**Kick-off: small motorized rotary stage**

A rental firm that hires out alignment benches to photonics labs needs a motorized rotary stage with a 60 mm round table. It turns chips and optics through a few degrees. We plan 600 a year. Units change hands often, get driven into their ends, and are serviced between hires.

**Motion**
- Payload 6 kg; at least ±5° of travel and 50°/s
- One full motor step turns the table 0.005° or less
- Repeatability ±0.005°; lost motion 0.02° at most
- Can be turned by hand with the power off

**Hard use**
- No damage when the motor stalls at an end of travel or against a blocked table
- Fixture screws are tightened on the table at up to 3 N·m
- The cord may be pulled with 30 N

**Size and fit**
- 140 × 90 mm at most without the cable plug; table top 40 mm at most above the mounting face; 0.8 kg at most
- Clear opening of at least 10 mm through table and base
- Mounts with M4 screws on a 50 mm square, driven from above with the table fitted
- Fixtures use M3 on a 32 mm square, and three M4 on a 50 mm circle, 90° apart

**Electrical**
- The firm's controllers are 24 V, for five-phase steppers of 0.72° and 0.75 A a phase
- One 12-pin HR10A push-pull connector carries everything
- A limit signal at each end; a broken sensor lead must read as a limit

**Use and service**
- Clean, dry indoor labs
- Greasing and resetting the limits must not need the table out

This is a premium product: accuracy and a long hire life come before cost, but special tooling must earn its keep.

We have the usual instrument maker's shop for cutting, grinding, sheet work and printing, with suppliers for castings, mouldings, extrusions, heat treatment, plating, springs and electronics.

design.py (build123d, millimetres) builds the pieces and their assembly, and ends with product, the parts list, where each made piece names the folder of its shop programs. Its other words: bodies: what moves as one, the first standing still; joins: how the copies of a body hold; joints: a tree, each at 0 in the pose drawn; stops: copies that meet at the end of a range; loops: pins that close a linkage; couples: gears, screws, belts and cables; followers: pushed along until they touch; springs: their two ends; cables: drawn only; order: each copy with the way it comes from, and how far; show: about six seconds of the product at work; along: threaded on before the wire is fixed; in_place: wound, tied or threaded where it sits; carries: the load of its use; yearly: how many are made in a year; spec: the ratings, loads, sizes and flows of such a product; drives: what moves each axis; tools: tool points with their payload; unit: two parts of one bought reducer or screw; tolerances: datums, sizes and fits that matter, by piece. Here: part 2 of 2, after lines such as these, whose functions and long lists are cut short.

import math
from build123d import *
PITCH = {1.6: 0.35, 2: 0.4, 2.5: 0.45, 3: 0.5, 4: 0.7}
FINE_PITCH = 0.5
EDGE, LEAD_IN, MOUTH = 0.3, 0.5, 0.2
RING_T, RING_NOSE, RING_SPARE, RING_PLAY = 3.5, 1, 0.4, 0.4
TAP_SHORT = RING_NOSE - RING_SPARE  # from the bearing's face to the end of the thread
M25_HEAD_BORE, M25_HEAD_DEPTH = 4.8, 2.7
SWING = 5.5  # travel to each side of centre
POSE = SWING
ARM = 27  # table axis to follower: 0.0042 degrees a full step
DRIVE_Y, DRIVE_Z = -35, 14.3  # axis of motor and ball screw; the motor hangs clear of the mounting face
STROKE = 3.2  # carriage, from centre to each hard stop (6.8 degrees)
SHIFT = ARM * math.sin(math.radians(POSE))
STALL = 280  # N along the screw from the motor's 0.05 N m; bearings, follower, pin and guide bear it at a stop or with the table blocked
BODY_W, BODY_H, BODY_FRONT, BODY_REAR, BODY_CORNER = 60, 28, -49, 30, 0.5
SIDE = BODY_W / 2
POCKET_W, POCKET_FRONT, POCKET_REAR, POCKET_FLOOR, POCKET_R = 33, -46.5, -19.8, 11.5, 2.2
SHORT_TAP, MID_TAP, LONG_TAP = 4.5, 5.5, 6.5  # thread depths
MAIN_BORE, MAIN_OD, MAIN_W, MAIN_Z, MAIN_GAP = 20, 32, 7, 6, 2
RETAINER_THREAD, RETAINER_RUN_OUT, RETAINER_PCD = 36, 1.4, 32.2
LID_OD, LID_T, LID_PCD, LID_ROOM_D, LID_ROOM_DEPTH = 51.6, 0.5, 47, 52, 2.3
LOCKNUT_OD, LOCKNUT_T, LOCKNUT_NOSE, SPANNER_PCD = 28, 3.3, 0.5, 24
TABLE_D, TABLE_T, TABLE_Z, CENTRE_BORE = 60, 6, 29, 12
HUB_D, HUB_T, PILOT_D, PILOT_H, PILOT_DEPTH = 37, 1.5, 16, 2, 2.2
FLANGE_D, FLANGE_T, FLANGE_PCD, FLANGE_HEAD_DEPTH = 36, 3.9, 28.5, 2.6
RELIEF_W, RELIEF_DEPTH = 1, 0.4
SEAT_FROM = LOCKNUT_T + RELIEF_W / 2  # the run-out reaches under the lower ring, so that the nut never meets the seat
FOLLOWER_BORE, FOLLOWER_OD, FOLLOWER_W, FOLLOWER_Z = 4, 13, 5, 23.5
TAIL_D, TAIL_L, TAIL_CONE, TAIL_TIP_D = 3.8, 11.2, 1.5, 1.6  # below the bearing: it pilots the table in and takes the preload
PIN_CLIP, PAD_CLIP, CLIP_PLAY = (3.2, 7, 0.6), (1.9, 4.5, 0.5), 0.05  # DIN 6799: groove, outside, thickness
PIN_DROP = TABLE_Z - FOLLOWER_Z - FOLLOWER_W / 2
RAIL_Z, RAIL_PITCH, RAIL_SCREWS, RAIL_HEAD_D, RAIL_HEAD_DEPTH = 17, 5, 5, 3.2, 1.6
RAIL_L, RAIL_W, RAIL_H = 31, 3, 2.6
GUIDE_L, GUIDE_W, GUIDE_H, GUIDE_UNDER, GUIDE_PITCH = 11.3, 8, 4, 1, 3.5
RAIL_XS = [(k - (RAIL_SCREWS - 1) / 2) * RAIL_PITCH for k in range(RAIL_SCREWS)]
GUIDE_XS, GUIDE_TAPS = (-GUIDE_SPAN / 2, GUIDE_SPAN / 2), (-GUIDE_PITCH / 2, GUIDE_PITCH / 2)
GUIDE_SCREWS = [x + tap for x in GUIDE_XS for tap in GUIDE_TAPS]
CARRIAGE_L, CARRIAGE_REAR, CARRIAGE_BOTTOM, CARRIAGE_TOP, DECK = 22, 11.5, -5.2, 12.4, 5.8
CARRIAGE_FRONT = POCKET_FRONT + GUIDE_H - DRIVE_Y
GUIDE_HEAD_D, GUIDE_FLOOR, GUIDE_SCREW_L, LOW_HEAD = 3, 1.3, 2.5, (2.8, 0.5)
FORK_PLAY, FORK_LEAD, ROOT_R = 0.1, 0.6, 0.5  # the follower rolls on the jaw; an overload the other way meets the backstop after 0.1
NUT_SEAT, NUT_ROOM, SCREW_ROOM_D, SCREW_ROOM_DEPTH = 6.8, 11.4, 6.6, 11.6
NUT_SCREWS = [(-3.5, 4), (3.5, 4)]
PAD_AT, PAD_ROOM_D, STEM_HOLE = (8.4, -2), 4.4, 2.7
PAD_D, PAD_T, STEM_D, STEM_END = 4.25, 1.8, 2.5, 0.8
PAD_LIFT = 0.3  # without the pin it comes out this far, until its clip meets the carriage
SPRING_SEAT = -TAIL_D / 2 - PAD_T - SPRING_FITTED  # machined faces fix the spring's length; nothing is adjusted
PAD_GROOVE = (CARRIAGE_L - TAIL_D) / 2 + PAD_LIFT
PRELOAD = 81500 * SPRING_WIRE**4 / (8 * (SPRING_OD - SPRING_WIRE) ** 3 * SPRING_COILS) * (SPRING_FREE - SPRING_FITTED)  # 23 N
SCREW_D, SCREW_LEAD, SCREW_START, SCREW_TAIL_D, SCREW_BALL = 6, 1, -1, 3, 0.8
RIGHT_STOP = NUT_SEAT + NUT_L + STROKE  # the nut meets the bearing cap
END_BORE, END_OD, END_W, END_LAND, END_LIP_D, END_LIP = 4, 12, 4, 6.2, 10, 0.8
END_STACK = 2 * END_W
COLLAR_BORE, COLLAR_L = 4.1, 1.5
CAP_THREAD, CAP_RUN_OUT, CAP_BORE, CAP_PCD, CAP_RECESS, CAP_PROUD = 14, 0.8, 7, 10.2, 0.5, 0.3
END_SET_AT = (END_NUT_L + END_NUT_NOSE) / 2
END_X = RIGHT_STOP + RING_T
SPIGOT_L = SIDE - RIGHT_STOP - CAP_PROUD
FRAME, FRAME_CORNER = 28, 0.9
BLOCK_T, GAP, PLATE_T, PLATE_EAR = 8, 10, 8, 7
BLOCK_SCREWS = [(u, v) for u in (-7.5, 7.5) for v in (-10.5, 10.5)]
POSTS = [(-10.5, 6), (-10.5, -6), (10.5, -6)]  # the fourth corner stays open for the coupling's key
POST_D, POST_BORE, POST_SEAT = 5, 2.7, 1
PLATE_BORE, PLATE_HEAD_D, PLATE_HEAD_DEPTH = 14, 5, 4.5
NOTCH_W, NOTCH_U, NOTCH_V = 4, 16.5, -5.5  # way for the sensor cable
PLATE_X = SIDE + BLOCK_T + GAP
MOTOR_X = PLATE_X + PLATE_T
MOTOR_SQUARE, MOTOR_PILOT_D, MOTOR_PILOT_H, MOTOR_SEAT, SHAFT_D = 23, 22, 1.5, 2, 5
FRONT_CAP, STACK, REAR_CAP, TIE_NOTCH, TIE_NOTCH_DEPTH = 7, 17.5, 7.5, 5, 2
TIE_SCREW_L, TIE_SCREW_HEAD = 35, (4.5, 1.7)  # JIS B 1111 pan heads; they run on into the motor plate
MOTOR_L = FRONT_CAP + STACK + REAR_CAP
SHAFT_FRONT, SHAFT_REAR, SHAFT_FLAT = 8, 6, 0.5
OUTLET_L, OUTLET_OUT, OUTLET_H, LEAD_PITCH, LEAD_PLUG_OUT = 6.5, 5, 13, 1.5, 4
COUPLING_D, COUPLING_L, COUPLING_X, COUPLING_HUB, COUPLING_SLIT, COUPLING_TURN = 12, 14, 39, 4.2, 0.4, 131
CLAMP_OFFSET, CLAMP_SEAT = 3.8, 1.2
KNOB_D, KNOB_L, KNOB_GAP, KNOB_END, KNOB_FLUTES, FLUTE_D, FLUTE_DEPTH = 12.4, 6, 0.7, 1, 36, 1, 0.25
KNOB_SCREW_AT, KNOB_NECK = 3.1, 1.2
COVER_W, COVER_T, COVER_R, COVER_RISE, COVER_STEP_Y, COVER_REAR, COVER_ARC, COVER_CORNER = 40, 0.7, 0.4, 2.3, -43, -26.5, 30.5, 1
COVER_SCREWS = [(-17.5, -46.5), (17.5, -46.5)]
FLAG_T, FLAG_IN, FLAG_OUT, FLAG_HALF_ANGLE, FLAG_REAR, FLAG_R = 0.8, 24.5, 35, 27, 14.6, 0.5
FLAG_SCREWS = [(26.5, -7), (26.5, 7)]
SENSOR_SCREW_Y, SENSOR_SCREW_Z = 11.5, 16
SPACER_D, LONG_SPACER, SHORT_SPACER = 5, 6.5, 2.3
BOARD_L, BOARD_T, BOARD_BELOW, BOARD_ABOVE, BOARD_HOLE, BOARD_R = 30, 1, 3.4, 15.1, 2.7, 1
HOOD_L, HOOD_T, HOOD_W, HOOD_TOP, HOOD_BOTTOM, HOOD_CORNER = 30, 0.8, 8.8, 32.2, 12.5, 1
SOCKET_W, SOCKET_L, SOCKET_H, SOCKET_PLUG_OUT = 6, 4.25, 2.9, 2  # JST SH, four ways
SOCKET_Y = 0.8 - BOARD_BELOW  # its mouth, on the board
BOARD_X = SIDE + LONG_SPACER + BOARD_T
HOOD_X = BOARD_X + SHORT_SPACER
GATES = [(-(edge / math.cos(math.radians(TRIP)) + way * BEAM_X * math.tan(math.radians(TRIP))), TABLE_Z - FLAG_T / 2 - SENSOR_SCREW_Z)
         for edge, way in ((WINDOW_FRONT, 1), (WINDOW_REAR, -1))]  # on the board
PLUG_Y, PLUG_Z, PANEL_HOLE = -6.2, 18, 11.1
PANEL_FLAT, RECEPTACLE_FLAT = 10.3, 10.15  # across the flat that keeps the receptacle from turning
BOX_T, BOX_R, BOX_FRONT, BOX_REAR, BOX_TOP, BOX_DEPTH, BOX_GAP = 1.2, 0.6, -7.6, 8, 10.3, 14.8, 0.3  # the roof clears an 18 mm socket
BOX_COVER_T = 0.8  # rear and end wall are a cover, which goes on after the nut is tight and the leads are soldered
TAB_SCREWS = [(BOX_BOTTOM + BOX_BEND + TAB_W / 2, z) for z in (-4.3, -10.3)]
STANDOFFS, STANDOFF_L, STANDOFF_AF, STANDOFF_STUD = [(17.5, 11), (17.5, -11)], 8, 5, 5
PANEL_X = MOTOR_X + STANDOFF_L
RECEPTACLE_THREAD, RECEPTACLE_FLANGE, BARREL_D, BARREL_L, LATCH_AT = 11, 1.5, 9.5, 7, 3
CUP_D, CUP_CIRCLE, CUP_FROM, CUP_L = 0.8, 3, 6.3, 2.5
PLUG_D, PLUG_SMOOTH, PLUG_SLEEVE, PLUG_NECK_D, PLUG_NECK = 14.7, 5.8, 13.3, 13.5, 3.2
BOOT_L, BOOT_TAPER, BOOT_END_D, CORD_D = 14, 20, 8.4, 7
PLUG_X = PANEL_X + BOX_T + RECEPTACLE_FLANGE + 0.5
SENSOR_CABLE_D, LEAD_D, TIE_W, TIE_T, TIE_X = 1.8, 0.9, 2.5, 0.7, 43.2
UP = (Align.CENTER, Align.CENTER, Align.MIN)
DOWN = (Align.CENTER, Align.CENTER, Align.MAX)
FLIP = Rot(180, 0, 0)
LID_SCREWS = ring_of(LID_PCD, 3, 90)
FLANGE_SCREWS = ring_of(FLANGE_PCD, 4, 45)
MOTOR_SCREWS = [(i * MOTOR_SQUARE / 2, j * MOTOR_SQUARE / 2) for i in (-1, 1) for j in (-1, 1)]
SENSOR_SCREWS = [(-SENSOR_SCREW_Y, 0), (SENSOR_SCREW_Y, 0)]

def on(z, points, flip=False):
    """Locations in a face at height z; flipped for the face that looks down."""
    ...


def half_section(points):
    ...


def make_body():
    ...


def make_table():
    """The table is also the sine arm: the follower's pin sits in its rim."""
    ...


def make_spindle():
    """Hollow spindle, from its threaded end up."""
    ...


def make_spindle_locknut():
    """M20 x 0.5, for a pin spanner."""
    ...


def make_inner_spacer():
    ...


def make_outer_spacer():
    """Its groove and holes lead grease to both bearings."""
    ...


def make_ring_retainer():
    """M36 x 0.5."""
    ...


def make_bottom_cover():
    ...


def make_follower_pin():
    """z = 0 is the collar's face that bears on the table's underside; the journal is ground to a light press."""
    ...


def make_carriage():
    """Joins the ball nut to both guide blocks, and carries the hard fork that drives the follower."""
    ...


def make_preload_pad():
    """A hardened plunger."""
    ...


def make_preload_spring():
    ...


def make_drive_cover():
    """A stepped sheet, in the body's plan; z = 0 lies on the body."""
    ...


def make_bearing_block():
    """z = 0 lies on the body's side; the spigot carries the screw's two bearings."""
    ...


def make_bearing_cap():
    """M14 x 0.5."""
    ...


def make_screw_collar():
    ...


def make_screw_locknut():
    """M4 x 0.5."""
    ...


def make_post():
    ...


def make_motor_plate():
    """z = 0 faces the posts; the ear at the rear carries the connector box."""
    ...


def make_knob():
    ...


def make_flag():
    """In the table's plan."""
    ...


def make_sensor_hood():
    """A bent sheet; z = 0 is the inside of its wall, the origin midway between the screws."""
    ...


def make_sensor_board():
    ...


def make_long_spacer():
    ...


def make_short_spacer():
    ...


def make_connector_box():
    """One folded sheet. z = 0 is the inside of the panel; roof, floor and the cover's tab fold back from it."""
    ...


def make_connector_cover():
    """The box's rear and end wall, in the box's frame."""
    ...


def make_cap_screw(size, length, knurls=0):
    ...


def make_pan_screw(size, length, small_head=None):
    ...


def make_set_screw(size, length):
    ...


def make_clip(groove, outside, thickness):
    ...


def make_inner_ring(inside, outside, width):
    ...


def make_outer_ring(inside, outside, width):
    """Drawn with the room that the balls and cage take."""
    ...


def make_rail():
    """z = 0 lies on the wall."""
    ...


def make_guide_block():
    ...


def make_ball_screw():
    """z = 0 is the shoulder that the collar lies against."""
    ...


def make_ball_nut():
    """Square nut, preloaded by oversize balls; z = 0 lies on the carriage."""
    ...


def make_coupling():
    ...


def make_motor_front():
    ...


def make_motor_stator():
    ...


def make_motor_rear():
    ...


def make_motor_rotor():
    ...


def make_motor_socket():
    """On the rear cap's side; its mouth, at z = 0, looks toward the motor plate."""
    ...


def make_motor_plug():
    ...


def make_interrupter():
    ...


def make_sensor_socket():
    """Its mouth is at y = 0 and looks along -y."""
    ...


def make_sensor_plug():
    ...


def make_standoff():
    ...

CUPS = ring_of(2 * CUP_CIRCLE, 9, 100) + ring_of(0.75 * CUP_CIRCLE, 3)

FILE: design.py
def make_receptacle():
    """z = 0 lies on the outside of the panel."""
    r, latch, end = BARREL_D / 2, RECEPTACLE_FLANGE + LATCH_AT, RECEPTACLE_FLANGE + BARREL_L
    with BuildPart() as receptacle:
        revolve(half_section([
            (0, -CUP_FROM), (4, -CUP_FROM), (4, -5), (RECEPTACLE_THREAD / 2, -5), (RECEPTACLE_THREAD / 2, 0), (7, 0), (7, RECEPTACLE_FLANGE),
            (r, RECEPTACLE_FLANGE), (r, latch - 1), (r - 0.4, latch - 1), (r - 0.4, latch), (r, latch + 0.4), (r, end - 0.7), (r - 0.4, end), (0, end)]), Axis.Z)
        with Locations((0, RECEPTACLE_THREAD / 2 - RECEPTACLE_FLAT, 0)):
            Box(RECEPTACLE_THREAD, RECEPTACLE_THREAD, CUP_FROM, align=(Align.CENTER, Align.MAX, Align.MAX), mode=Mode.SUBTRACT)
        with on(-CUP_FROM, CUPS):
            Cylinder(CUP_D / 2, CUP_L, align=DOWN)
    return receptacle.part


def make_receptacle_nut():
    with BuildPart() as nut:
        with BuildSketch():
            RegularPolygon(13 / 2, 6, major_radius=False, rotation=30)
            Circle(RECEPTACLE_THREAD / 2, mode=Mode.SUBTRACT)
        extrude(amount=-2)
    return nut.part


def make_plug():
    """Push-pull plug; z = 0 is the front of its sleeve."""
    r, mouth, latch, end = PLUG_D / 2, BARREL_D / 2 + 0.03, LATCH_AT - 0.5, PLUG_SLEEVE + PLUG_NECK
    with BuildPart() as plug:
        revolve(half_section([
            (0, BARREL_L - 0.5), (mouth, BARREL_L - 0.5), (mouth, latch + 0.4), (mouth - 0.4, latch), (mouth - 0.4, latch - 0.3), (mouth, latch - 0.95), (mouth, 0),
            (r - EDGE, 0), (r, EDGE), (r, PLUG_SLEEVE - EDGE), (r - EDGE, PLUG_SLEEVE), (PLUG_NECK_D / 2, PLUG_SLEEVE), (PLUG_NECK_D / 2, end),
            (5.5, end), (5.5, end + BOOT_L - 2), (0, end + BOOT_L - 2)]), Axis.Z)
        with BuildSketch(Plane.XY.offset(PLUG_SMOOTH)):  # square knurl
            with PolarLocations(r, 48):
                RegularPolygon(0.2, 4)
        extrude(amount=PLUG_SLEEVE - PLUG_SMOOTH, mode=Mode.SUBTRACT)
        for z, w in [(PLUG_SMOOTH + 0.75 * k, 0.17) for k in (0, 1, 2, 3, 4, 5, 8, 9)] + [(PLUG_SMOOTH + 4.9, 0.45)]:
            revolve(half_section([(r + 0.1, z - w), (r - 0.25, z), (r + 0.1, z + w)]), Axis.Z, mode=Mode.SUBTRACT)
        with Locations(Pos(0, 0, PLUG_SLEEVE) * Rot(0, 0, 70)), PolarLocations(PLUG_NECK_D / 2 + 0.25, 2):  # spanner flats
            Box(2, PLUG_D, PLUG_NECK, align=UP, mode=Mode.SUBTRACT)
    return plug.part


def make_boot():
    r = PLUG_D / 2
    with BuildPart() as boot:
        revolve(half_section([
            (5.5, 0), (r - LEAD_IN, 0), (r, 1), (r, BOOT_L - EDGE), (r - 0.7, BOOT_L + EDGE), (BOOT_END_D / 2, BOOT_L + BOOT_TAPER), (CORD_D / 2, BOOT_L + BOOT_TAPER),
            (CORD_D / 2, BOOT_L - 2), (5.5, BOOT_L - 2)]), Axis.Z)
    return boot.part


def make_cable_tie():
    """Round the rear post, at the origin, and the sensor cable behind it."""
    with BuildPart() as tie:
        with BuildSketch():
            for grow, mode in ((TIE_T, Mode.ADD), (0, Mode.SUBTRACT)):
                with BuildSketch(mode=mode):
                    Circle(POST_D / 2 + grow)
                    with Locations(((POST_D + SENSOR_CABLE_D) / 2 + 0.1, 0)):
                        Circle(SENSOR_CABLE_D / 2 + 0.2 + grow)
                    make_hull()
        extrude(amount=TIE_W / 2, both=True)
        with Locations((4.7, 3.3, 0)):
            Box(3.6, 3.4, 3.7)
    return tie.part


# ---- Places
ALONG_X, AGAINST_X = Plane.YZ.location, Plane((0, 0, 0), (0, -1, 0), (-1, 0, 0)).location
ALONG_Y, AGAINST_Y = Plane((0, 0, 0), (1, 0, 0), (0, 1, 0)).location, Plane.XZ.location
TABLE = Pos(0, 0, TABLE_Z) * Rot(0, 0, POSE)
BOARD = Pos(BOARD_X, 0, SENSOR_SCREW_Z) * AGAINST_X
FOLLOWER = TABLE * Pos(0, -ARM, -PIN_DROP - FOLLOWER_W)
END_NUT_X = END_X + END_STACK
KNOB_X = MOTOR_X + MOTOR_L + KNOB_GAP
OUTLET_X = MOTOR_X + FRONT_CAP + STACK + 0.5
PAD_X = SHIFT - TAIL_D / 2


def drive(x, u=0, v=0):
    """On the drive axis, or u behind and v above it; z points to the knob."""
    return Pos(x, DRIVE_Y + u, DRIVE_Z + v) * ALONG_X


def connector(x):
    return Pos(x, PLUG_Y, PLUG_Z) * ALONG_X


COUPLING = drive(COUPLING_X) * Rot(0, 0, COUPLING_TURN)

if __name__ == "__main__":
    main, end, follower = (MAIN_BORE, MAIN_OD, MAIN_W), (END_BORE, END_OD, END_W), (FOLLOWER_BORE, FOLLOWER_OD, FOLLOWER_W)
    main_places = [Pos(0, 0, MAIN_Z + k * (MAIN_W + MAIN_GAP)) for k in (0, 1)]
    end_places = [drive(END_X + k * END_W) for k in (0, 1)]
    assembly = Compound(children=[
        Location() * make_body(),  # Body-1
        *[place * make_outer_ring(*main) for place in main_places],  # Table bearing outer
        *[place * make_inner_ring(*main) for place in main_places],  # Table bearing inner
        Pos(0, 0, MAIN_Z + MAIN_W) * make_outer_spacer(),  # Outer spacer-1
        Pos(0, 0, MAIN_Z + MAIN_W) * make_inner_spacer(),  # Inner spacer-1
        Pos(0, 0, MAIN_Z - RING_T) * make_ring_retainer(),  # Ring retainer-1
        Pos(0, 0, LID_ROOM_DEPTH - LID_T) * make_bottom_cover(),  # Bottom cover-1
        *[Pos(x, y, LID_ROOM_DEPTH - LID_T) * FLIP * make_pan_screw(2, 4) for x, y in LID_SCREWS],  # Bottom cover screw
        TABLE * make_table(),  # Table-1
        Pos(0, 0, MAIN_Z - LOCKNUT_T) * Rot(0, 0, POSE) * make_spindle(),  # Spindle-1
        *[TABLE * Pos(x, y, FLANGE_HEAD_DEPTH - HUB_T - FLANGE_T) * FLIP * make_cap_screw(2.5, 6) for x, y in FLANGE_SCREWS],  # Spindle screw
        Pos(0, 0, MAIN_Z - LOCKNUT_T) * make_spindle_locknut(),  # Spindle locknut-1
        TABLE * Pos(0, -ARM, 0) * make_follower_pin(),  # Follower pin-1
        FOLLOWER * make_inner_ring(*follower),  # Follower inner-1
        FOLLOWER * make_outer_ring(*follower),  # Follower outer-1
        FOLLOWER * Pos(0, 0, -PIN_CLIP[2]) * Rot(0, 0, 90 - POSE) * make_clip(*PIN_CLIP),  # Follower clip-1
        TABLE * Pos(0, 0, -FLAG_T) * make_flag(),  # Flag-1
        *[TABLE * Pos(x, y, -FLAG_T) * FLIP * make_cap_screw(2, 4) for x, y in FLAG_SCREWS],  # Flag screw
        Pos(0, POCKET_FRONT, RAIL_Z) * ALONG_Y * make_rail(),  # Rail-1
        *[Pos(x, BODY_FRONT + RAIL_HEAD_DEPTH, RAIL_Z) * AGAINST_Y * make_cap_screw(1.6, 3) for x in RAIL_XS],  # Rail screw
        *[Pos(SHIFT + x, POCKET_FRONT, RAIL_Z) * ALONG_Y * make_guide_block() for x in GUIDE_XS],  # Guide block
        Pos(SHIFT, DRIVE_Y, DRIVE_Z) * make_carriage(),  # Carriage-1
        *[Pos(SHIFT + x, DRIVE_Y + CARRIAGE_FRONT + GUIDE_FLOOR, RAIL_Z) * ALONG_Y * make_pan_screw(1.6, GUIDE_SCREW_L, LOW_HEAD) for x in GUIDE_SCREWS],  # Carriage screw
        drive(PAD_X, *PAD_AT) * FLIP * make_preload_pad(),  # Preload pad-1
        drive(SHIFT + SPRING_SEAT, *PAD_AT) * make_preload_spring(),  # Preload spring-1
        drive(PAD_X - PAD_GROOVE - CLIP_PLAY, *PAD_AT) * FLIP * Rot(0, 0, 180) * make_clip(*PAD_CLIP),  # Pad clip-1
        drive(SHIFT + NUT_SEAT) * make_ball_nut(),  # Ball nut-1
        *[drive(SHIFT - CARRIAGE_L / 2, u, v) * FLIP * make_cap_screw(2, 20) for u, v in NUT_SCREWS],  # Nut screw
        drive(END_X - COLLAR_L) * make_ball_screw(),  # Ball screw-1
        drive(END_X - COLLAR_L) * make_screw_collar(),  # Screw collar-1
        *[place * make_inner_ring(*end) for place in end_places],  # Screw bearing inner
        *[place * make_outer_ring(*end) for place in end_places],  # Screw bearing outer
        drive(END_NUT_X) * Rot(0, 0, -90) * make_screw_locknut(),  # Screw locknut-1
        Pos(END_NUT_X + END_SET_AT, DRIVE_Y - END_BORE / 2 - 2, DRIVE_Z) * AGAINST_Y * make_set_screw(2, 2),  # Locknut set screw-1
        drive(SIDE) * make_bearing_block(),  # Bearing block-1
        drive(RIGHT_STOP) * make_bearing_cap(),  # Bearing cap-1
        *[drive(SIDE + BLOCK_T - M25_HEAD_DEPTH, u, v) * make_cap_screw(2.5, 10) for u, v in BLOCK_SCREWS],  # Block screw
        *[drive(SIDE + BLOCK_T - POST_SEAT, u, v) * make_post() for u, v in POSTS],  # Post
        drive(PLATE_X) * make_motor_plate(),  # Motor plate-1
        *[drive(MOTOR_X - PLATE_HEAD_DEPTH, u, v) * make_cap_screw(2.5, 20) for u, v in POSTS],  # Post screw
        COUPLING * make_coupling(),  # Coupling-1
        *[COUPLING * Pos(CLAMP_OFFSET, -CLAMP_SEAT, z) * AGAINST_Y * make_cap_screw(1.6, 5) for z in (COUPLING_HUB / 2, COUPLING_L - COUPLING_HUB / 2)],  # Coupling screw
        drive(MOTOR_X) * make_motor_front(),  # Motor front cap-1
        drive(MOTOR_X + FRONT_CAP) * make_motor_stator(),  # Motor stator-1
        drive(MOTOR_X + FRONT_CAP + STACK) * make_motor_rear(),  # Motor rear cap-1
        drive(MOTOR_X) * make_motor_rotor(),  # Motor rotor-1
        drive(OUTLET_X, FRAME / 2) * make_motor_socket(),  # Motor socket-1
        drive(OUTLET_X, FRAME / 2) * make_motor_plug(),  # Motor plug-1
        *[drive(MOTOR_X + MOTOR_L - TIE_NOTCH_DEPTH, u, v) * make_pan_screw(2.5, TIE_SCREW_L, TIE_SCREW_HEAD) for u, v in MOTOR_SCREWS],  # Motor screw
        drive(KNOB_X) * make_knob(),  # Knob-1
        Pos(KNOB_X + KNOB_SCREW_AT, DRIVE_Y, DRIVE_Z - SHAFT_D / 2 + SHAFT_FLAT - 4) * FLIP * make_set_screw(2.5, 4),  # Knob set screw-1
        Pos(0, 0, BODY_H) * make_drive_cover(),  # Drive cover-1
        *[Pos(x, y, BODY_H + COVER_T) * Rot(0, 0, 30) * make_pan_screw(2, 4) for x, y in COVER_SCREWS],  # Drive cover screw
        BOARD * make_sensor_board(),  # Sensor board-1
        *[BOARD * Pos(x, y, BOARD_T) * make_interrupter() for x, y in GATES],  # Limit sensor
        BOARD * Pos(0, SOCKET_Y, BOARD_T) * make_sensor_socket(),  # Sensor socket-1
        BOARD * Pos(0, SOCKET_Y, BOARD_T) * make_sensor_plug(),  # Sensor plug-1
        *[BOARD * Pos(x, y, BOARD_T) * make_long_spacer() for x, y in SENSOR_SCREWS],  # Long spacer
        *[BOARD * Pos(x, y, -SHORT_SPACER) * make_short_spacer() for x, y in SENSOR_SCREWS],  # Short spacer
        Pos(HOOD_X, 0, SENSOR_SCREW_Z) * ALONG_X * make_sensor_hood(),  # Sensor hood-1
        *[Pos(HOOD_X + HOOD_T, y, SENSOR_SCREW_Z) * ALONG_X * make_cap_screw(2.5, 16, knurls=24) for y, _ in SENSOR_SCREWS],  # Sensor screw
        drive(TIE_X, *POSTS[2]) * make_cable_tie(),  # Cable tie-1
        *[drive(MOTOR_X, u, v) * make_standoff() for u, v in STANDOFFS],  # Standoff
        connector(PANEL_X) * make_connector_box(),  # Connector box-1
        connector(PANEL_X) * make_connector_cover(),  # Connector cover-1
        *[Pos(PANEL_X + z, PLUG_Y + BOX_REAR + BOX_COVER_T, PLUG_Z + v) * ALONG_Y * make_pan_screw(2, 3) for v, z in TAB_SCREWS],  # Connector cover screw
        *[drive(PANEL_X + BOX_T, u, v) * make_pan_screw(2.5, 5) for u, v in STANDOFFS],  # Box screw
        connector(PANEL_X + BOX_T) * make_receptacle(),  # Receptacle-1
        connector(PANEL_X) * make_receptacle_nut(),  # Receptacle nut-1
        connector(PLUG_X) * make_plug(),  # Plug-1
        connector(PLUG_X + PLUG_SLEEVE + PLUG_NECK) * make_boot(),  # Plug boot-1
    ])


def copies(name, count):
    return [f"{name}-{k + 1}" for k in range(count)]


def made(folder, material, finish, **more):
    return {"folder": folder, "material": material, "finish": finish, **more}


def unit(name, finish, material, grams, **more):
    return {"bought": name, "finish": finish, "material": material, "grams": grams, **more}


def thread(male, d, start, end, pitch=None):
    return {"male": male, "d": d, "pitch": pitch or PITCH[d], "from": list(start), "to": list(end)}


def put(names, way, travel):
    return {"put": [names] if isinstance(names, str) else names, "from": list(way), "travel": travel}


ALUMINIUM, ANODISED, STAINLESS, TURNED_STAINLESS, HARD_STAINLESS = "aluminium 6061-T6", "black anodised", "stainless steel 304", "stainless steel 303", "stainless steel 420"
MOTOR = "five-phase stepper motor 28 mm, 0.72 deg, 0.75 A a phase, 0.05 N m, double shaft cut to length, through holes"
BALL_SCREW = "ground ball screw 6 x 1, C3, with preloaded square nut, ends and nut machined to drawing"
GUIDE = "miniature linear guide size 3, two blocks MGN3C, 440 N static each, rail 31 mm tapped from below at 5 mm pitch"
END_BEARING = "angular contact ball bearing AC4-12 P5, 4x12x4, matched face-to-face pair, 1100 N axial"
MAIN_BEARING = "angular contact ball bearing 7804, 20x32x7, matched pair"
RECEPTACLE = "panel receptacle HR10A-10R-12P, 12 pins, 2 A, with nut"
PLUG = "push-pull plug HR10A-10P-12S, 12 pins, 2 A, with boot"
ABOVE, BELOW, RIGHT, LEFT, REAR, FRONT = (0, 0, 1), (0, 0, -1), (1, 0, 0), (-1, 0, 0), (0, 1, 0), (0, -1, 0)
CLAMP_KEY = (0, math.sin(math.radians(COUPLING_TURN)), -math.cos(math.radians(COUPLING_TURN)))
PAD_Y, PAD_Z = DRIVE_Y + PAD_AT[0], DRIVE_Z + PAD_AT[1]
CUP_X = PANEL_X + BOX_T - CUP_FROM - CUP_L / 2
LEAD_Y = DRIVE_Y + FRAME / 2 + 2
TIED_Y, TIED_Z = DRIVE_Y + POSTS[2][0] + (POST_D + SENSOR_CABLE_D) / 2 + 0.1, DRIVE_Z + POSTS[2][1]
SENSOR_PLUG_AT = (BOARD_X - BOARD_T - SOCKET_H / 2, 0, SENSOR_SCREW_Z + SOCKET_Y - SOCKET_PLUG_OUT)
CORD_X = PLUG_X + PLUG_SLEEVE + PLUG_NECK + BOOT_L

product = {
    "name": "Motorized sine-motion rotary stage, 60 mm table",
    "yearly": 600,
    "pieces": {
        "Body": made("body", ALUMINIUM, ANODISED, threads=[thread(False, RETAINER_THREAD, (0, 0, LID_ROOM_DEPTH), (0, 0, MAIN_Z - TAP_SHORT), FINE_PITCH)]),
        "Table": made("table", ALUMINIUM, ANODISED),
        "Spindle": made("spindle", "steel C45", "blackened steel", threads=[thread(True, MAIN_BORE, (0, 0, 0), (0, 0, SEAT_FROM - RELIEF_W), FINE_PITCH)]),
        "Spindle locknut": made("spindle_locknut", "steel C45", "blackened steel", threads=[thread(False, MAIN_BORE, (0, 0, 0), (0, 0, LOCKNUT_T), FINE_PITCH)]),
        "Inner spacer": made("inner_spacer", TURNED_STAINLESS, "stainless steel"),
        "Outer spacer": made("outer_spacer", TURNED_STAINLESS, "stainless steel"),
        "Ring retainer": made("ring_retainer", TURNED_STAINLESS, "stainless steel", threads=[thread(True, RETAINER_THREAD, (0, 0, 0), (0, 0, RING_T - RING_NOSE), FINE_PITCH)]),
        "Bottom cover": made("bottom_cover", "steel DC01", "blackened steel"),
        "Follower pin": made("follower_pin", HARD_STAINLESS, "stainless steel"),
        "Carriage": made("carriage", "case-hardening steel 16MnCr5", "blackened steel"),
        "Preload pad": made("preload_pad", "tool steel O1", "steel"),
        "Preload spring": made("preload_spring", "spring steel", "steel"),
        "Drive cover": made("drive_cover", "steel DC01", "blackened steel"),
        "Bearing block": made("bearing_block", ALUMINIUM, ANODISED, threads=[thread(False, CAP_THREAD, (0, 0, -SPIGOT_L), (0, 0, END_X - SIDE - TAP_SHORT), FINE_PITCH)]),
        "Bearing cap": made("bearing_cap", TURNED_STAINLESS, "stainless steel", threads=[thread(True, CAP_THREAD, (0, 0, 0), (0, 0, RING_T - RING_NOSE), FINE_PITCH)]),
        "Screw collar": made("screw_collar", TURNED_STAINLESS, "stainless steel"),
        "Screw locknut": made("screw_locknut", TURNED_STAINLESS, "stainless steel"),
        "Post": made("post", TURNED_STAINLESS, "stainless steel"),
        "Motor plate": made("motor_plate", ALUMINIUM, ANODISED),
        "Knob": made("knob", ALUMINIUM, ANODISED),
        "Flag": made("flag", STAINLESS, "stainless steel"),
        "Sensor hood": made("sensor_hood", "stainless steel 430", "blackened steel"),
        "Sensor board": made("sensor_board", "FR4", "green plastic"),
        "Long spacer": made("long_spacer", ALUMINIUM, ANODISED),
        "Short spacer": made("short_spacer", ALUMINIUM, ANODISED),
        "Connector box": made("connector_box", "steel DC01", "zinc steel", threads=[thread(False, 2, (BOX_REAR, v, z), (BOX_REAR - BOX_T, v, z)) for v, z in TAB_SCREWS]),
        "Connector cover": made("connector_cover", "steel DC01", "zinc steel"),
        "Table bearing outer": unit(MAIN_BEARING, "steel", "steel", 12),
        "Table bearing inner": unit(MAIN_BEARING, "steel", "steel", 6),
        "Screw bearing outer": unit(END_BEARING, "steel", "steel", 1.6),
        "Screw bearing inner": unit(END_BEARING, "steel", "steel", 0.6),
        "Follower outer": {"bought": "BEARING 624"},
        "Follower inner": {"bought": "BEARING 624"},
        "Rail": unit(GUIDE, "stainless steel", "steel", 1.6, threads=[thread(False, 1.6, (x, 0, 0), (x, 0, RAIL_H)) for x in RAIL_XS]),
        "Guide block": unit(GUIDE, "stainless steel", "steel", 1.1, threads=[thread(False, 1.6, (x, 0, GUIDE_H), (x, 0, RAIL_H)) for x in GUIDE_TAPS]),
        "Ball screw": unit(BALL_SCREW, "steel", "steel", 7, threads=[thread(True, END_BORE, (0, 0, COLLAR_L + END_STACK - LEAD_IN), (0, 0, SIDE + BLOCK_T - END_X + COLLAR_L), FINE_PITCH)]),
        "Ball nut": unit(BALL_SCREW, "steel", "steel", 10, threads=[thread(False, 2, (u, v, 0), (u, v, MID_TAP)) for u, v in NUT_SCREWS]),
        "Coupling": unit("slit clamp coupling 12 x 14, bores 3 and 5, 0.4 N m", "stainless steel", "steel", 9,
                         threads=[thread(False, 1.6, (CLAMP_OFFSET, COUPLING_SLIT / 2, z), (CLAMP_OFFSET, 4.5, z)) for z in (COUPLING_HUB / 2, COUPLING_L - COUPLING_HUB / 2)]),
        "Motor front cap": unit(MOTOR, "aluminium", "aluminium", 13),
        "Motor stator": unit(MOTOR, "#45444a paint", "steel", 62),
        "Motor rear cap": unit(MOTOR, "aluminium", "aluminium", 12),
        "Motor rotor": unit(MOTOR, "steel", "steel", 26),
        "Motor socket": unit(MOTOR, "dark grey plastic", "plastic", 0.6),
        "Motor plug": unit("crimp plug, 5 ways, 1.5 mm pitch, 2.5 A", "white plastic", "plastic", 0.2),
        "Limit sensor": unit("slotted photo-interrupter EE-SX4134, 2 mm slot, surface mount, 5 V", "black plastic", "plastic", 0.1),
        "Sensor socket": unit("socket JST SM04B-SRSS-TB, 1 A", "white plastic", "plastic", 0.1),
        "Sensor plug": unit("crimp plug JST SHR-04V-S, 1 A", "white plastic", "plastic", 0.1),
        "Standoff": unit("hexagon standoff M2.5 x 8, male and female", "nickel", "brass", 1.4,
                         threads=[thread(True, 2.5, (0, 0, 0), (0, 0, -STANDOFF_STUD)), thread(False, 2.5, (0, 0, STANDOFF_L), (0, 0, STANDOFF_L - MID_TAP))]),
        "Receptacle": unit(RECEPTACLE, "nickel", "zinc", 5, threads=[thread(True, RECEPTACLE_THREAD, (0, 0, 0), (0, 0, -5), 0.75)]),
        "Receptacle nut": unit("thin hexagon nut M11 x 0.75", "nickel", "brass", 0.9, threads=[thread(False, RECEPTACLE_THREAD, (0, 0, 0), (0, 0, -2), 0.75)]),
        "Plug": unit(PLUG, "nickel", "zinc", 15),
        "Plug boot": unit(PLUG, "black rubber", "rubber", 3),
        "Cable tie": unit("cable tie 2.5 mm", "black plastic", "PA6", 0.1),
        "Follower clip": {"bought": "DIN6799 3.2"},
        "Pad clip": {"bought": "DIN6799 1.9"},
        "Bottom cover screw": {"bought": "ISO7045 M2x4"},
        "Drive cover screw": {"bought": "ISO7045 M2x4", "finish": "stainless steel"},
        "Carriage screw": unit("precision pan head screw JCIS 10-70 no. 0, M1.6 x 2.5", "steel", "steel", 0.06, threads=[thread(True, 1.6, (0, 0, 0), (0, 0, -GUIDE_SCREW_L))]),
        "Connector cover screw": {"bought": "ISO7045 M2x3", "finish": "stainless steel"},
        "Box screw": {"bought": "ISO7045 M2.5x5", "finish": "stainless steel"},
        "Motor screw": unit("long pan head screw JIS B 1111, M2.5 x 35", "stainless steel", "steel", 1.4, threads=[thread(True, 2.5, (0, 0, 0), (0, 0, -TIE_SCREW_L))]),
        "Rail screw": {"bought": "ISO4762 M1.6x3", "finish": "blackened steel"},
        "Coupling screw": {"bought": "ISO4762 M1.6x5", "finish": "blackened steel"},
        "Flag screw": {"bought": "ISO4762 M2x4"},
        "Nut screw": {"bought": "ISO4762 M2x20"},
        "Spindle screw": {"bought": "ISO4762 M2.5x6"},
        "Block screw": {"bought": "ISO4762 M2.5x10"},
        "Sensor screw": {"bought": "ISO4762 M2.5x16", "finish": "stainless steel"},
        "Post screw": {"bought": "ISO4762 M2.5x20"},
        "Locknut set screw": {"bought": "ISO4026 M2x2", "material": "brass", "finish": "brass"},
        "Knob set screw": {"bought": "ISO4026 M2.5x4", "finish": "blackened steel"},
    },
    "bodies": {
        "base": ["Body-1"],
        "table": ["Table-1", "Spindle-1", *copies("Spindle screw", 4), *copies("Table bearing inner", 2), "Inner spacer-1", "Spindle locknut-1",
                  "Follower pin-1", "Follower inner-1", "Follower clip-1", "Flag-1", *copies("Flag screw", 2)],
        "follower": ["Follower outer-1"],
        "carriage": ["Carriage-1", *copies("Guide block", 2), *copies("Carriage screw", 4), "Preload spring-1", "Ball nut-1", *copies("Nut screw", 2)],
        "pad": ["Preload pad-1", "Pad clip-1"],
        "screw": ["Ball screw-1", "Screw collar-1", *copies("Screw bearing inner", 2), "Screw locknut-1", "Locknut set screw-1", "Coupling-1",
                  *copies("Coupling screw", 2), "Motor rotor-1", "Knob-1", "Knob set screw-1"],
    },
    # Both locknuts, the set screws, the retainer, the bearing cap and all screws of the guide and carriage go in with thread locker
    "joins": [
        ["Follower pin-1", "Table-1", "press"],
        ["Coupling-1", "Ball screw-1", "clamp"],
        ["Coupling-1", "Motor rotor-1", "clamp"],
        *[[part, "Sensor board-1", "solder"] for part in (*copies("Limit sensor", 2), "Sensor socket-1")],
        ["Sensor plug-1", "Sensor socket-1", "press"],  # a friction lock that fingers pull apart
        ["Motor plug-1", "Motor socket-1", "press"],  # a friction lock that fingers pull apart
        ["Plug-1", "Receptacle-1", "snap"],
        ["Cable tie-1", "Post-3", "tie"],
    ],
    "joints": [
        {"name": "table", "type": "hinge", "on": "base", "moves": "table", "at": [0, 0, MAIN_Z + MAIN_W], "axis": ABOVE, "range": [-SWING - POSE, SWING - POSE]},
        {"name": "follower", "type": "hinge", "on": "table", "moves": "follower", "at": [*tuple(FOLLOWER.position)[:2], FOLLOWER_Z], "axis": ABOVE},
        {"name": "carriage", "type": "slide", "on": "base", "moves": "carriage", "at": [SHIFT, POCKET_FRONT + RAIL_H, RAIL_Z], "axis": RIGHT, "range": [-STROKE - SHIFT, STROKE - SHIFT]},
        {"name": "pad", "type": "slide", "on": "carriage", "moves": "pad", "at": [PAD_X, PAD_Y, PAD_Z], "axis": RIGHT, "range": [-FORK_PLAY, PAD_LIFT]},
        {"name": "screw", "type": "hinge", "on": "base", "moves": "screw", "at": [END_X + END_W, DRIVE_Y, DRIVE_Z], "axis": RIGHT},
    ],
    "stops": [
        {"joint": "carriage", "at": -STROKE - SHIFT, "between": ["Carriage-1", "Body-1"]},
        {"joint": "carriage", "at": STROKE - SHIFT, "between": ["Ball nut-1", "Bearing cap-1"]},
    ],
    "followers": [{"joint": "pad", "between": ["Preload pad-1", "Follower pin-1"], "toward": 1}],
    "springs": [{"copy": "Preload spring-1", "from": ["carriage", [SHIFT + SPRING_SEAT, PAD_Y, PAD_Z]], "to": ["pad", [PAD_X - PAD_T, PAD_Y, PAD_Z]]}],
    "loops": [{"between": ["carriage", "follower"], "type": "slot", "at": [*tuple(FOLLOWER.position)[:2], FOLLOWER_Z], "axis": ABOVE, "along": REAR}],
    "couples": [{"follows": "screw", "drive": "carriage", "ratio": -360 / SCREW_LEAD, "between": ["Ball screw-1", "Ball nut-1"], "unit": True}],
    # The peak is the motor's stall through 170 : 1; the rating is what the preload holds without play.
    "drives": [{"joint": "table", "by": ["Motor stator-1", "Motor rotor-1"], "rated": round(PRELOAD * ARM / 1000, 2), "peak": round(STALL * ARM / 1000, 1), "speed": 64, "brake": False}],
    "tools": [{"on": "Table-1", "at": [0, 0, TABLE_Z + TABLE_T], "payload_kg": 6}],
    "carries": [{"on": ["Table-1"], "newtons": 58.8}],
    # Supply, all from the separate controller through the 12-pin connector (2 A a pin) and its cord:
    #   motor rail: 24 V five-phase chopper driver, 0.75 A a phase and 1.5 A at most in a lead, pins 1 to 5, five leads to the motor's plug. Its stop button cuts this rail.
    #   sensor rail: 24 V, 25 mA, pins 6 and 9, sensor cable to the board. The two limits come back on pins 7 and 8 of the same cable,
    #   open drain for 24 V and 8 mA, conducting while lit, once the board has its 5 V regulator and transistors, which are not drawn yet.
    #   There is no brake, encoder or fan; the holding current keeps the angle.
    "cables": [
        *[{"d": LEAD_D, "finish": f"{colour} plastic", "through": [
            ["base", [OUTLET_X - LEAD_PLUG_OUT, LEAD_Y, DRIVE_Z + (2 - k) * LEAD_PITCH], LEFT],
            ["base", [PANEL_X, LEAD_Y, DRIVE_Z + (2 - k) * (LEAD_D + 0.1)], LEFT],
            ["base", [CUP_X, LEAD_Y + 6, PLUG_Z + CUPS[k][1] - 0.5], (0, 1, 0.3)],
            ["base", [CUP_X, PLUG_Y + CUPS[k][0] - CUP_D / 2, PLUG_Z + CUPS[k][1]], REAR]]}
          for k, colour in enumerate(("blue", "red", "orange", "green", "black"))],
        {"d": SENSOR_CABLE_D, "finish": "#2b2320 plastic", "through": [  # its four cores part at the end, one to each of pins 6 to 9
            ["base", SENSOR_PLUG_AT, BELOW],
            ["base", [SENSOR_PLUG_AT[0] - 0.3, -2, 6.5], (-0.1, -1, -1)],
            ["base", [SENSOR_PLUG_AT[0] - 1, -7, 4.5], (-0.1, -1, 0)],
            ["base", [SENSOR_PLUG_AT[0] - 1, -13.5, 5.7], (0.2, -1, 0.3)],
            ["base", [SIDE + BLOCK_T, -19.3, 7.6], (1, -0.6, 0.15)],
            ["base", [TIE_X, TIED_Y, TIED_Z], RIGHT],
            ["base", [PLATE_X, DRIVE_Y + NOTCH_U - 0.5, DRIVE_Z + NOTCH_V - 0.4], (1, 0.9, 0)],
            ["base", [MOTOR_X - 1.5, -11, 8.5], (0.6, 1, 0.1)],
            ["base", [CUP_X, PLUG_Y + CUPS[5][0], PLUG_Z + CUPS[5][1] - CUP_D / 2], (0.1, 0.2, 1)]]},
        {"d": CORD_D, "finish": "black rubber", "through": [["base", [CORD_X - 2, PLUG_Y, PLUG_Z], RIGHT], ["base", [CORD_X + BOOT_TAPER + 12, PLUG_Y, PLUG_Z], RIGHT]]},
    ],
    "order": [
        {"put": ["Body-1"]},
        put(["Table bearing outer-2", "Table bearing inner-2"], BELOW, 30),

        put("Outer spacer-1", BELOW, 25),
        put("Inner spacer-1", BELOW, 25),
        put(["Table bearing outer-1", "Table bearing inner-1"], BELOW, 20),
        put("Ring retainer-1", BELOW, 15),
        {"group": "slide", "steps": [
            {"put": ["Rail-1", *copies("Guide block", 2)]},
            put("Carriage-1", REAR, 15),
            put(copies("Carriage screw", 4), REAR, 25),
            put("Preload spring-1", RIGHT, 28),
            put("Preload pad-1", RIGHT, 28),
            put("Pad clip-1", REAR, 10)]},
        put("@slide", ABOVE, 25),
        put(copies("Rail screw", RAIL_SCREWS), FRONT, 10),
        {"group": "screw unit", "steps": [
            {"put": ["Bearing block-1"]},
            put(["Screw bearing outer-2", "Screw bearing inner-2"], LEFT, 15),
            put(["Screw bearing outer-1", "Screw bearing inner-1"], LEFT, 15),
            put("Bearing cap-1", LEFT, 10),
            put("Screw collar-1", LEFT, 10),
            put(["Ball screw-1", "Ball nut-1"], LEFT, 30),
            put("Screw locknut-1", RIGHT, 20),
            put("Locknut set screw-1", FRONT, 18)]},
        put("@screw unit", RIGHT, 40),
        put(copies("Block screw", 4), RIGHT, 20),
        put(copies("Nut screw", 2), LEFT, 48),
        {"group": "table unit", "steps": [
            {"put": ["Table-1"]},
            put("Follower pin-1", BELOW, 12),
            put(["Follower inner-1", "Follower outer-1"], BELOW, 22),
            put("Follower clip-1", FRONT, 8),
            put("Spindle-1", BELOW, 12),
            put(copies("Spindle screw", 4), BELOW, 30),
            put("Flag-1", BELOW, 12),
            put(copies("Flag screw", 2), BELOW, 12)]},
        put("@table unit", ABOVE, 35),  # the pin's tail clocks the table and pushes the pad back; the fork's chamfers take the follower
        put("Spindle locknut-1", BELOW, 15),
        put("Bottom cover-1", BELOW, 10),
        put(copies("Bottom cover screw", 3), BELOW, 12),
        put("Drive cover-1", ABOVE, 15),
        put(copies("Drive cover screw", 2), ABOVE, 12),
        {"group": "sensors", "steps": [
            {"put": ["Sensor board-1"]},
            put([*copies("Limit sensor", 2), "Sensor socket-1"], LEFT, 10)]},
        put(copies("Long spacer", 2), RIGHT, 12),
        put("@sensors", RIGHT, 9),
        put(copies("Short spacer", 2), RIGHT, 8),
        put("Sensor hood-1", RIGHT, 12),
        put(copies("Sensor screw", 2), RIGHT, 22),  # the limits are centred here; later the connector box comes off to reach the front screw
        put(copies("Post", 3), RIGHT, 15),
        put("Motor plate-1", RIGHT, 15),
        put(copies("Post screw", 3), RIGHT, 30),
        {"group": "motor", "steps": [
            {"put": ["Motor front cap-1", "Motor stator-1", "Motor rear cap-1", "Motor rotor-1", "Motor socket-1"]},
            put("Coupling-1", LEFT, 12),
            put("Coupling screw-2", CLAMP_KEY, 15),
            put("Knob-1", RIGHT, 12),
            put("Knob set screw-1", BELOW, 12)]},
        put("@motor", RIGHT, 30),
        put(copies("Motor screw", 4), RIGHT, 42),
        put("Coupling screw-1", CLAMP_KEY, 25),
        put(copies("Standoff", 2), RIGHT, 12),
        {"group": "connector", "steps": [
            {"put": ["Connector box-1"]},
            put("Receptacle-1", RIGHT, 15),
            put("Receptacle nut-1", LEFT, 20),  # then the leads, their plugs already crimped on, are soldered to the open cups
            put("Connector cover-1", REAR, 20),
            put(copies("Connector cover screw", 2), REAR, 8)]},
        put("@connector", REAR, 25),  # the sensor cable drops into the motor plate's notch
        put(copies("Box screw", 2), RIGHT, 10),
        {"put": ["Motor plug-1"], "path": [[-4, 0, 0], [0, 0, 22]]},
        put("Sensor plug-1", BELOW, 8),  # its socket opens downward at the board's lower edge
        {"put": ["Cable tie-1"], "in_place": "tied"},
        put(["Plug-1", "Plug boot-1"], RIGHT, 20),
    ],
    "show": [
        {"move": {"table": -SWING - POSE}, "seconds": 2},
        {"move": {"table": -POSE}, "seconds": 1.2},
        {"move": {"table": 2 - POSE}, "seconds": 0.7},
        {"move": {"table": -2 - POSE}, "seconds": 0.9},
        {"move": {"table": SWING - POSE}, "seconds": 1.4},
    ],
    "tolerances": {"Table": {"features": [{"at": [0, -ARM, TABLE_T / 2], "size": "H6"}]}},  # the follower's pin hangs by this fit alone
    "spec": {"grams": 700, "volts": 24, "loads": [
        {"joint": "carriage", "newtons": STALL},  # the motor stalls against a hard stop
        *[{"on": "Follower outer-1", "newtons": STALL, "way": way} for way in (LEFT, RIGHT)],  # or against a blocked table
        {"on": "Plug-1", "newtons": 30, "way": RIGHT}]},  # a pull on the cord
}
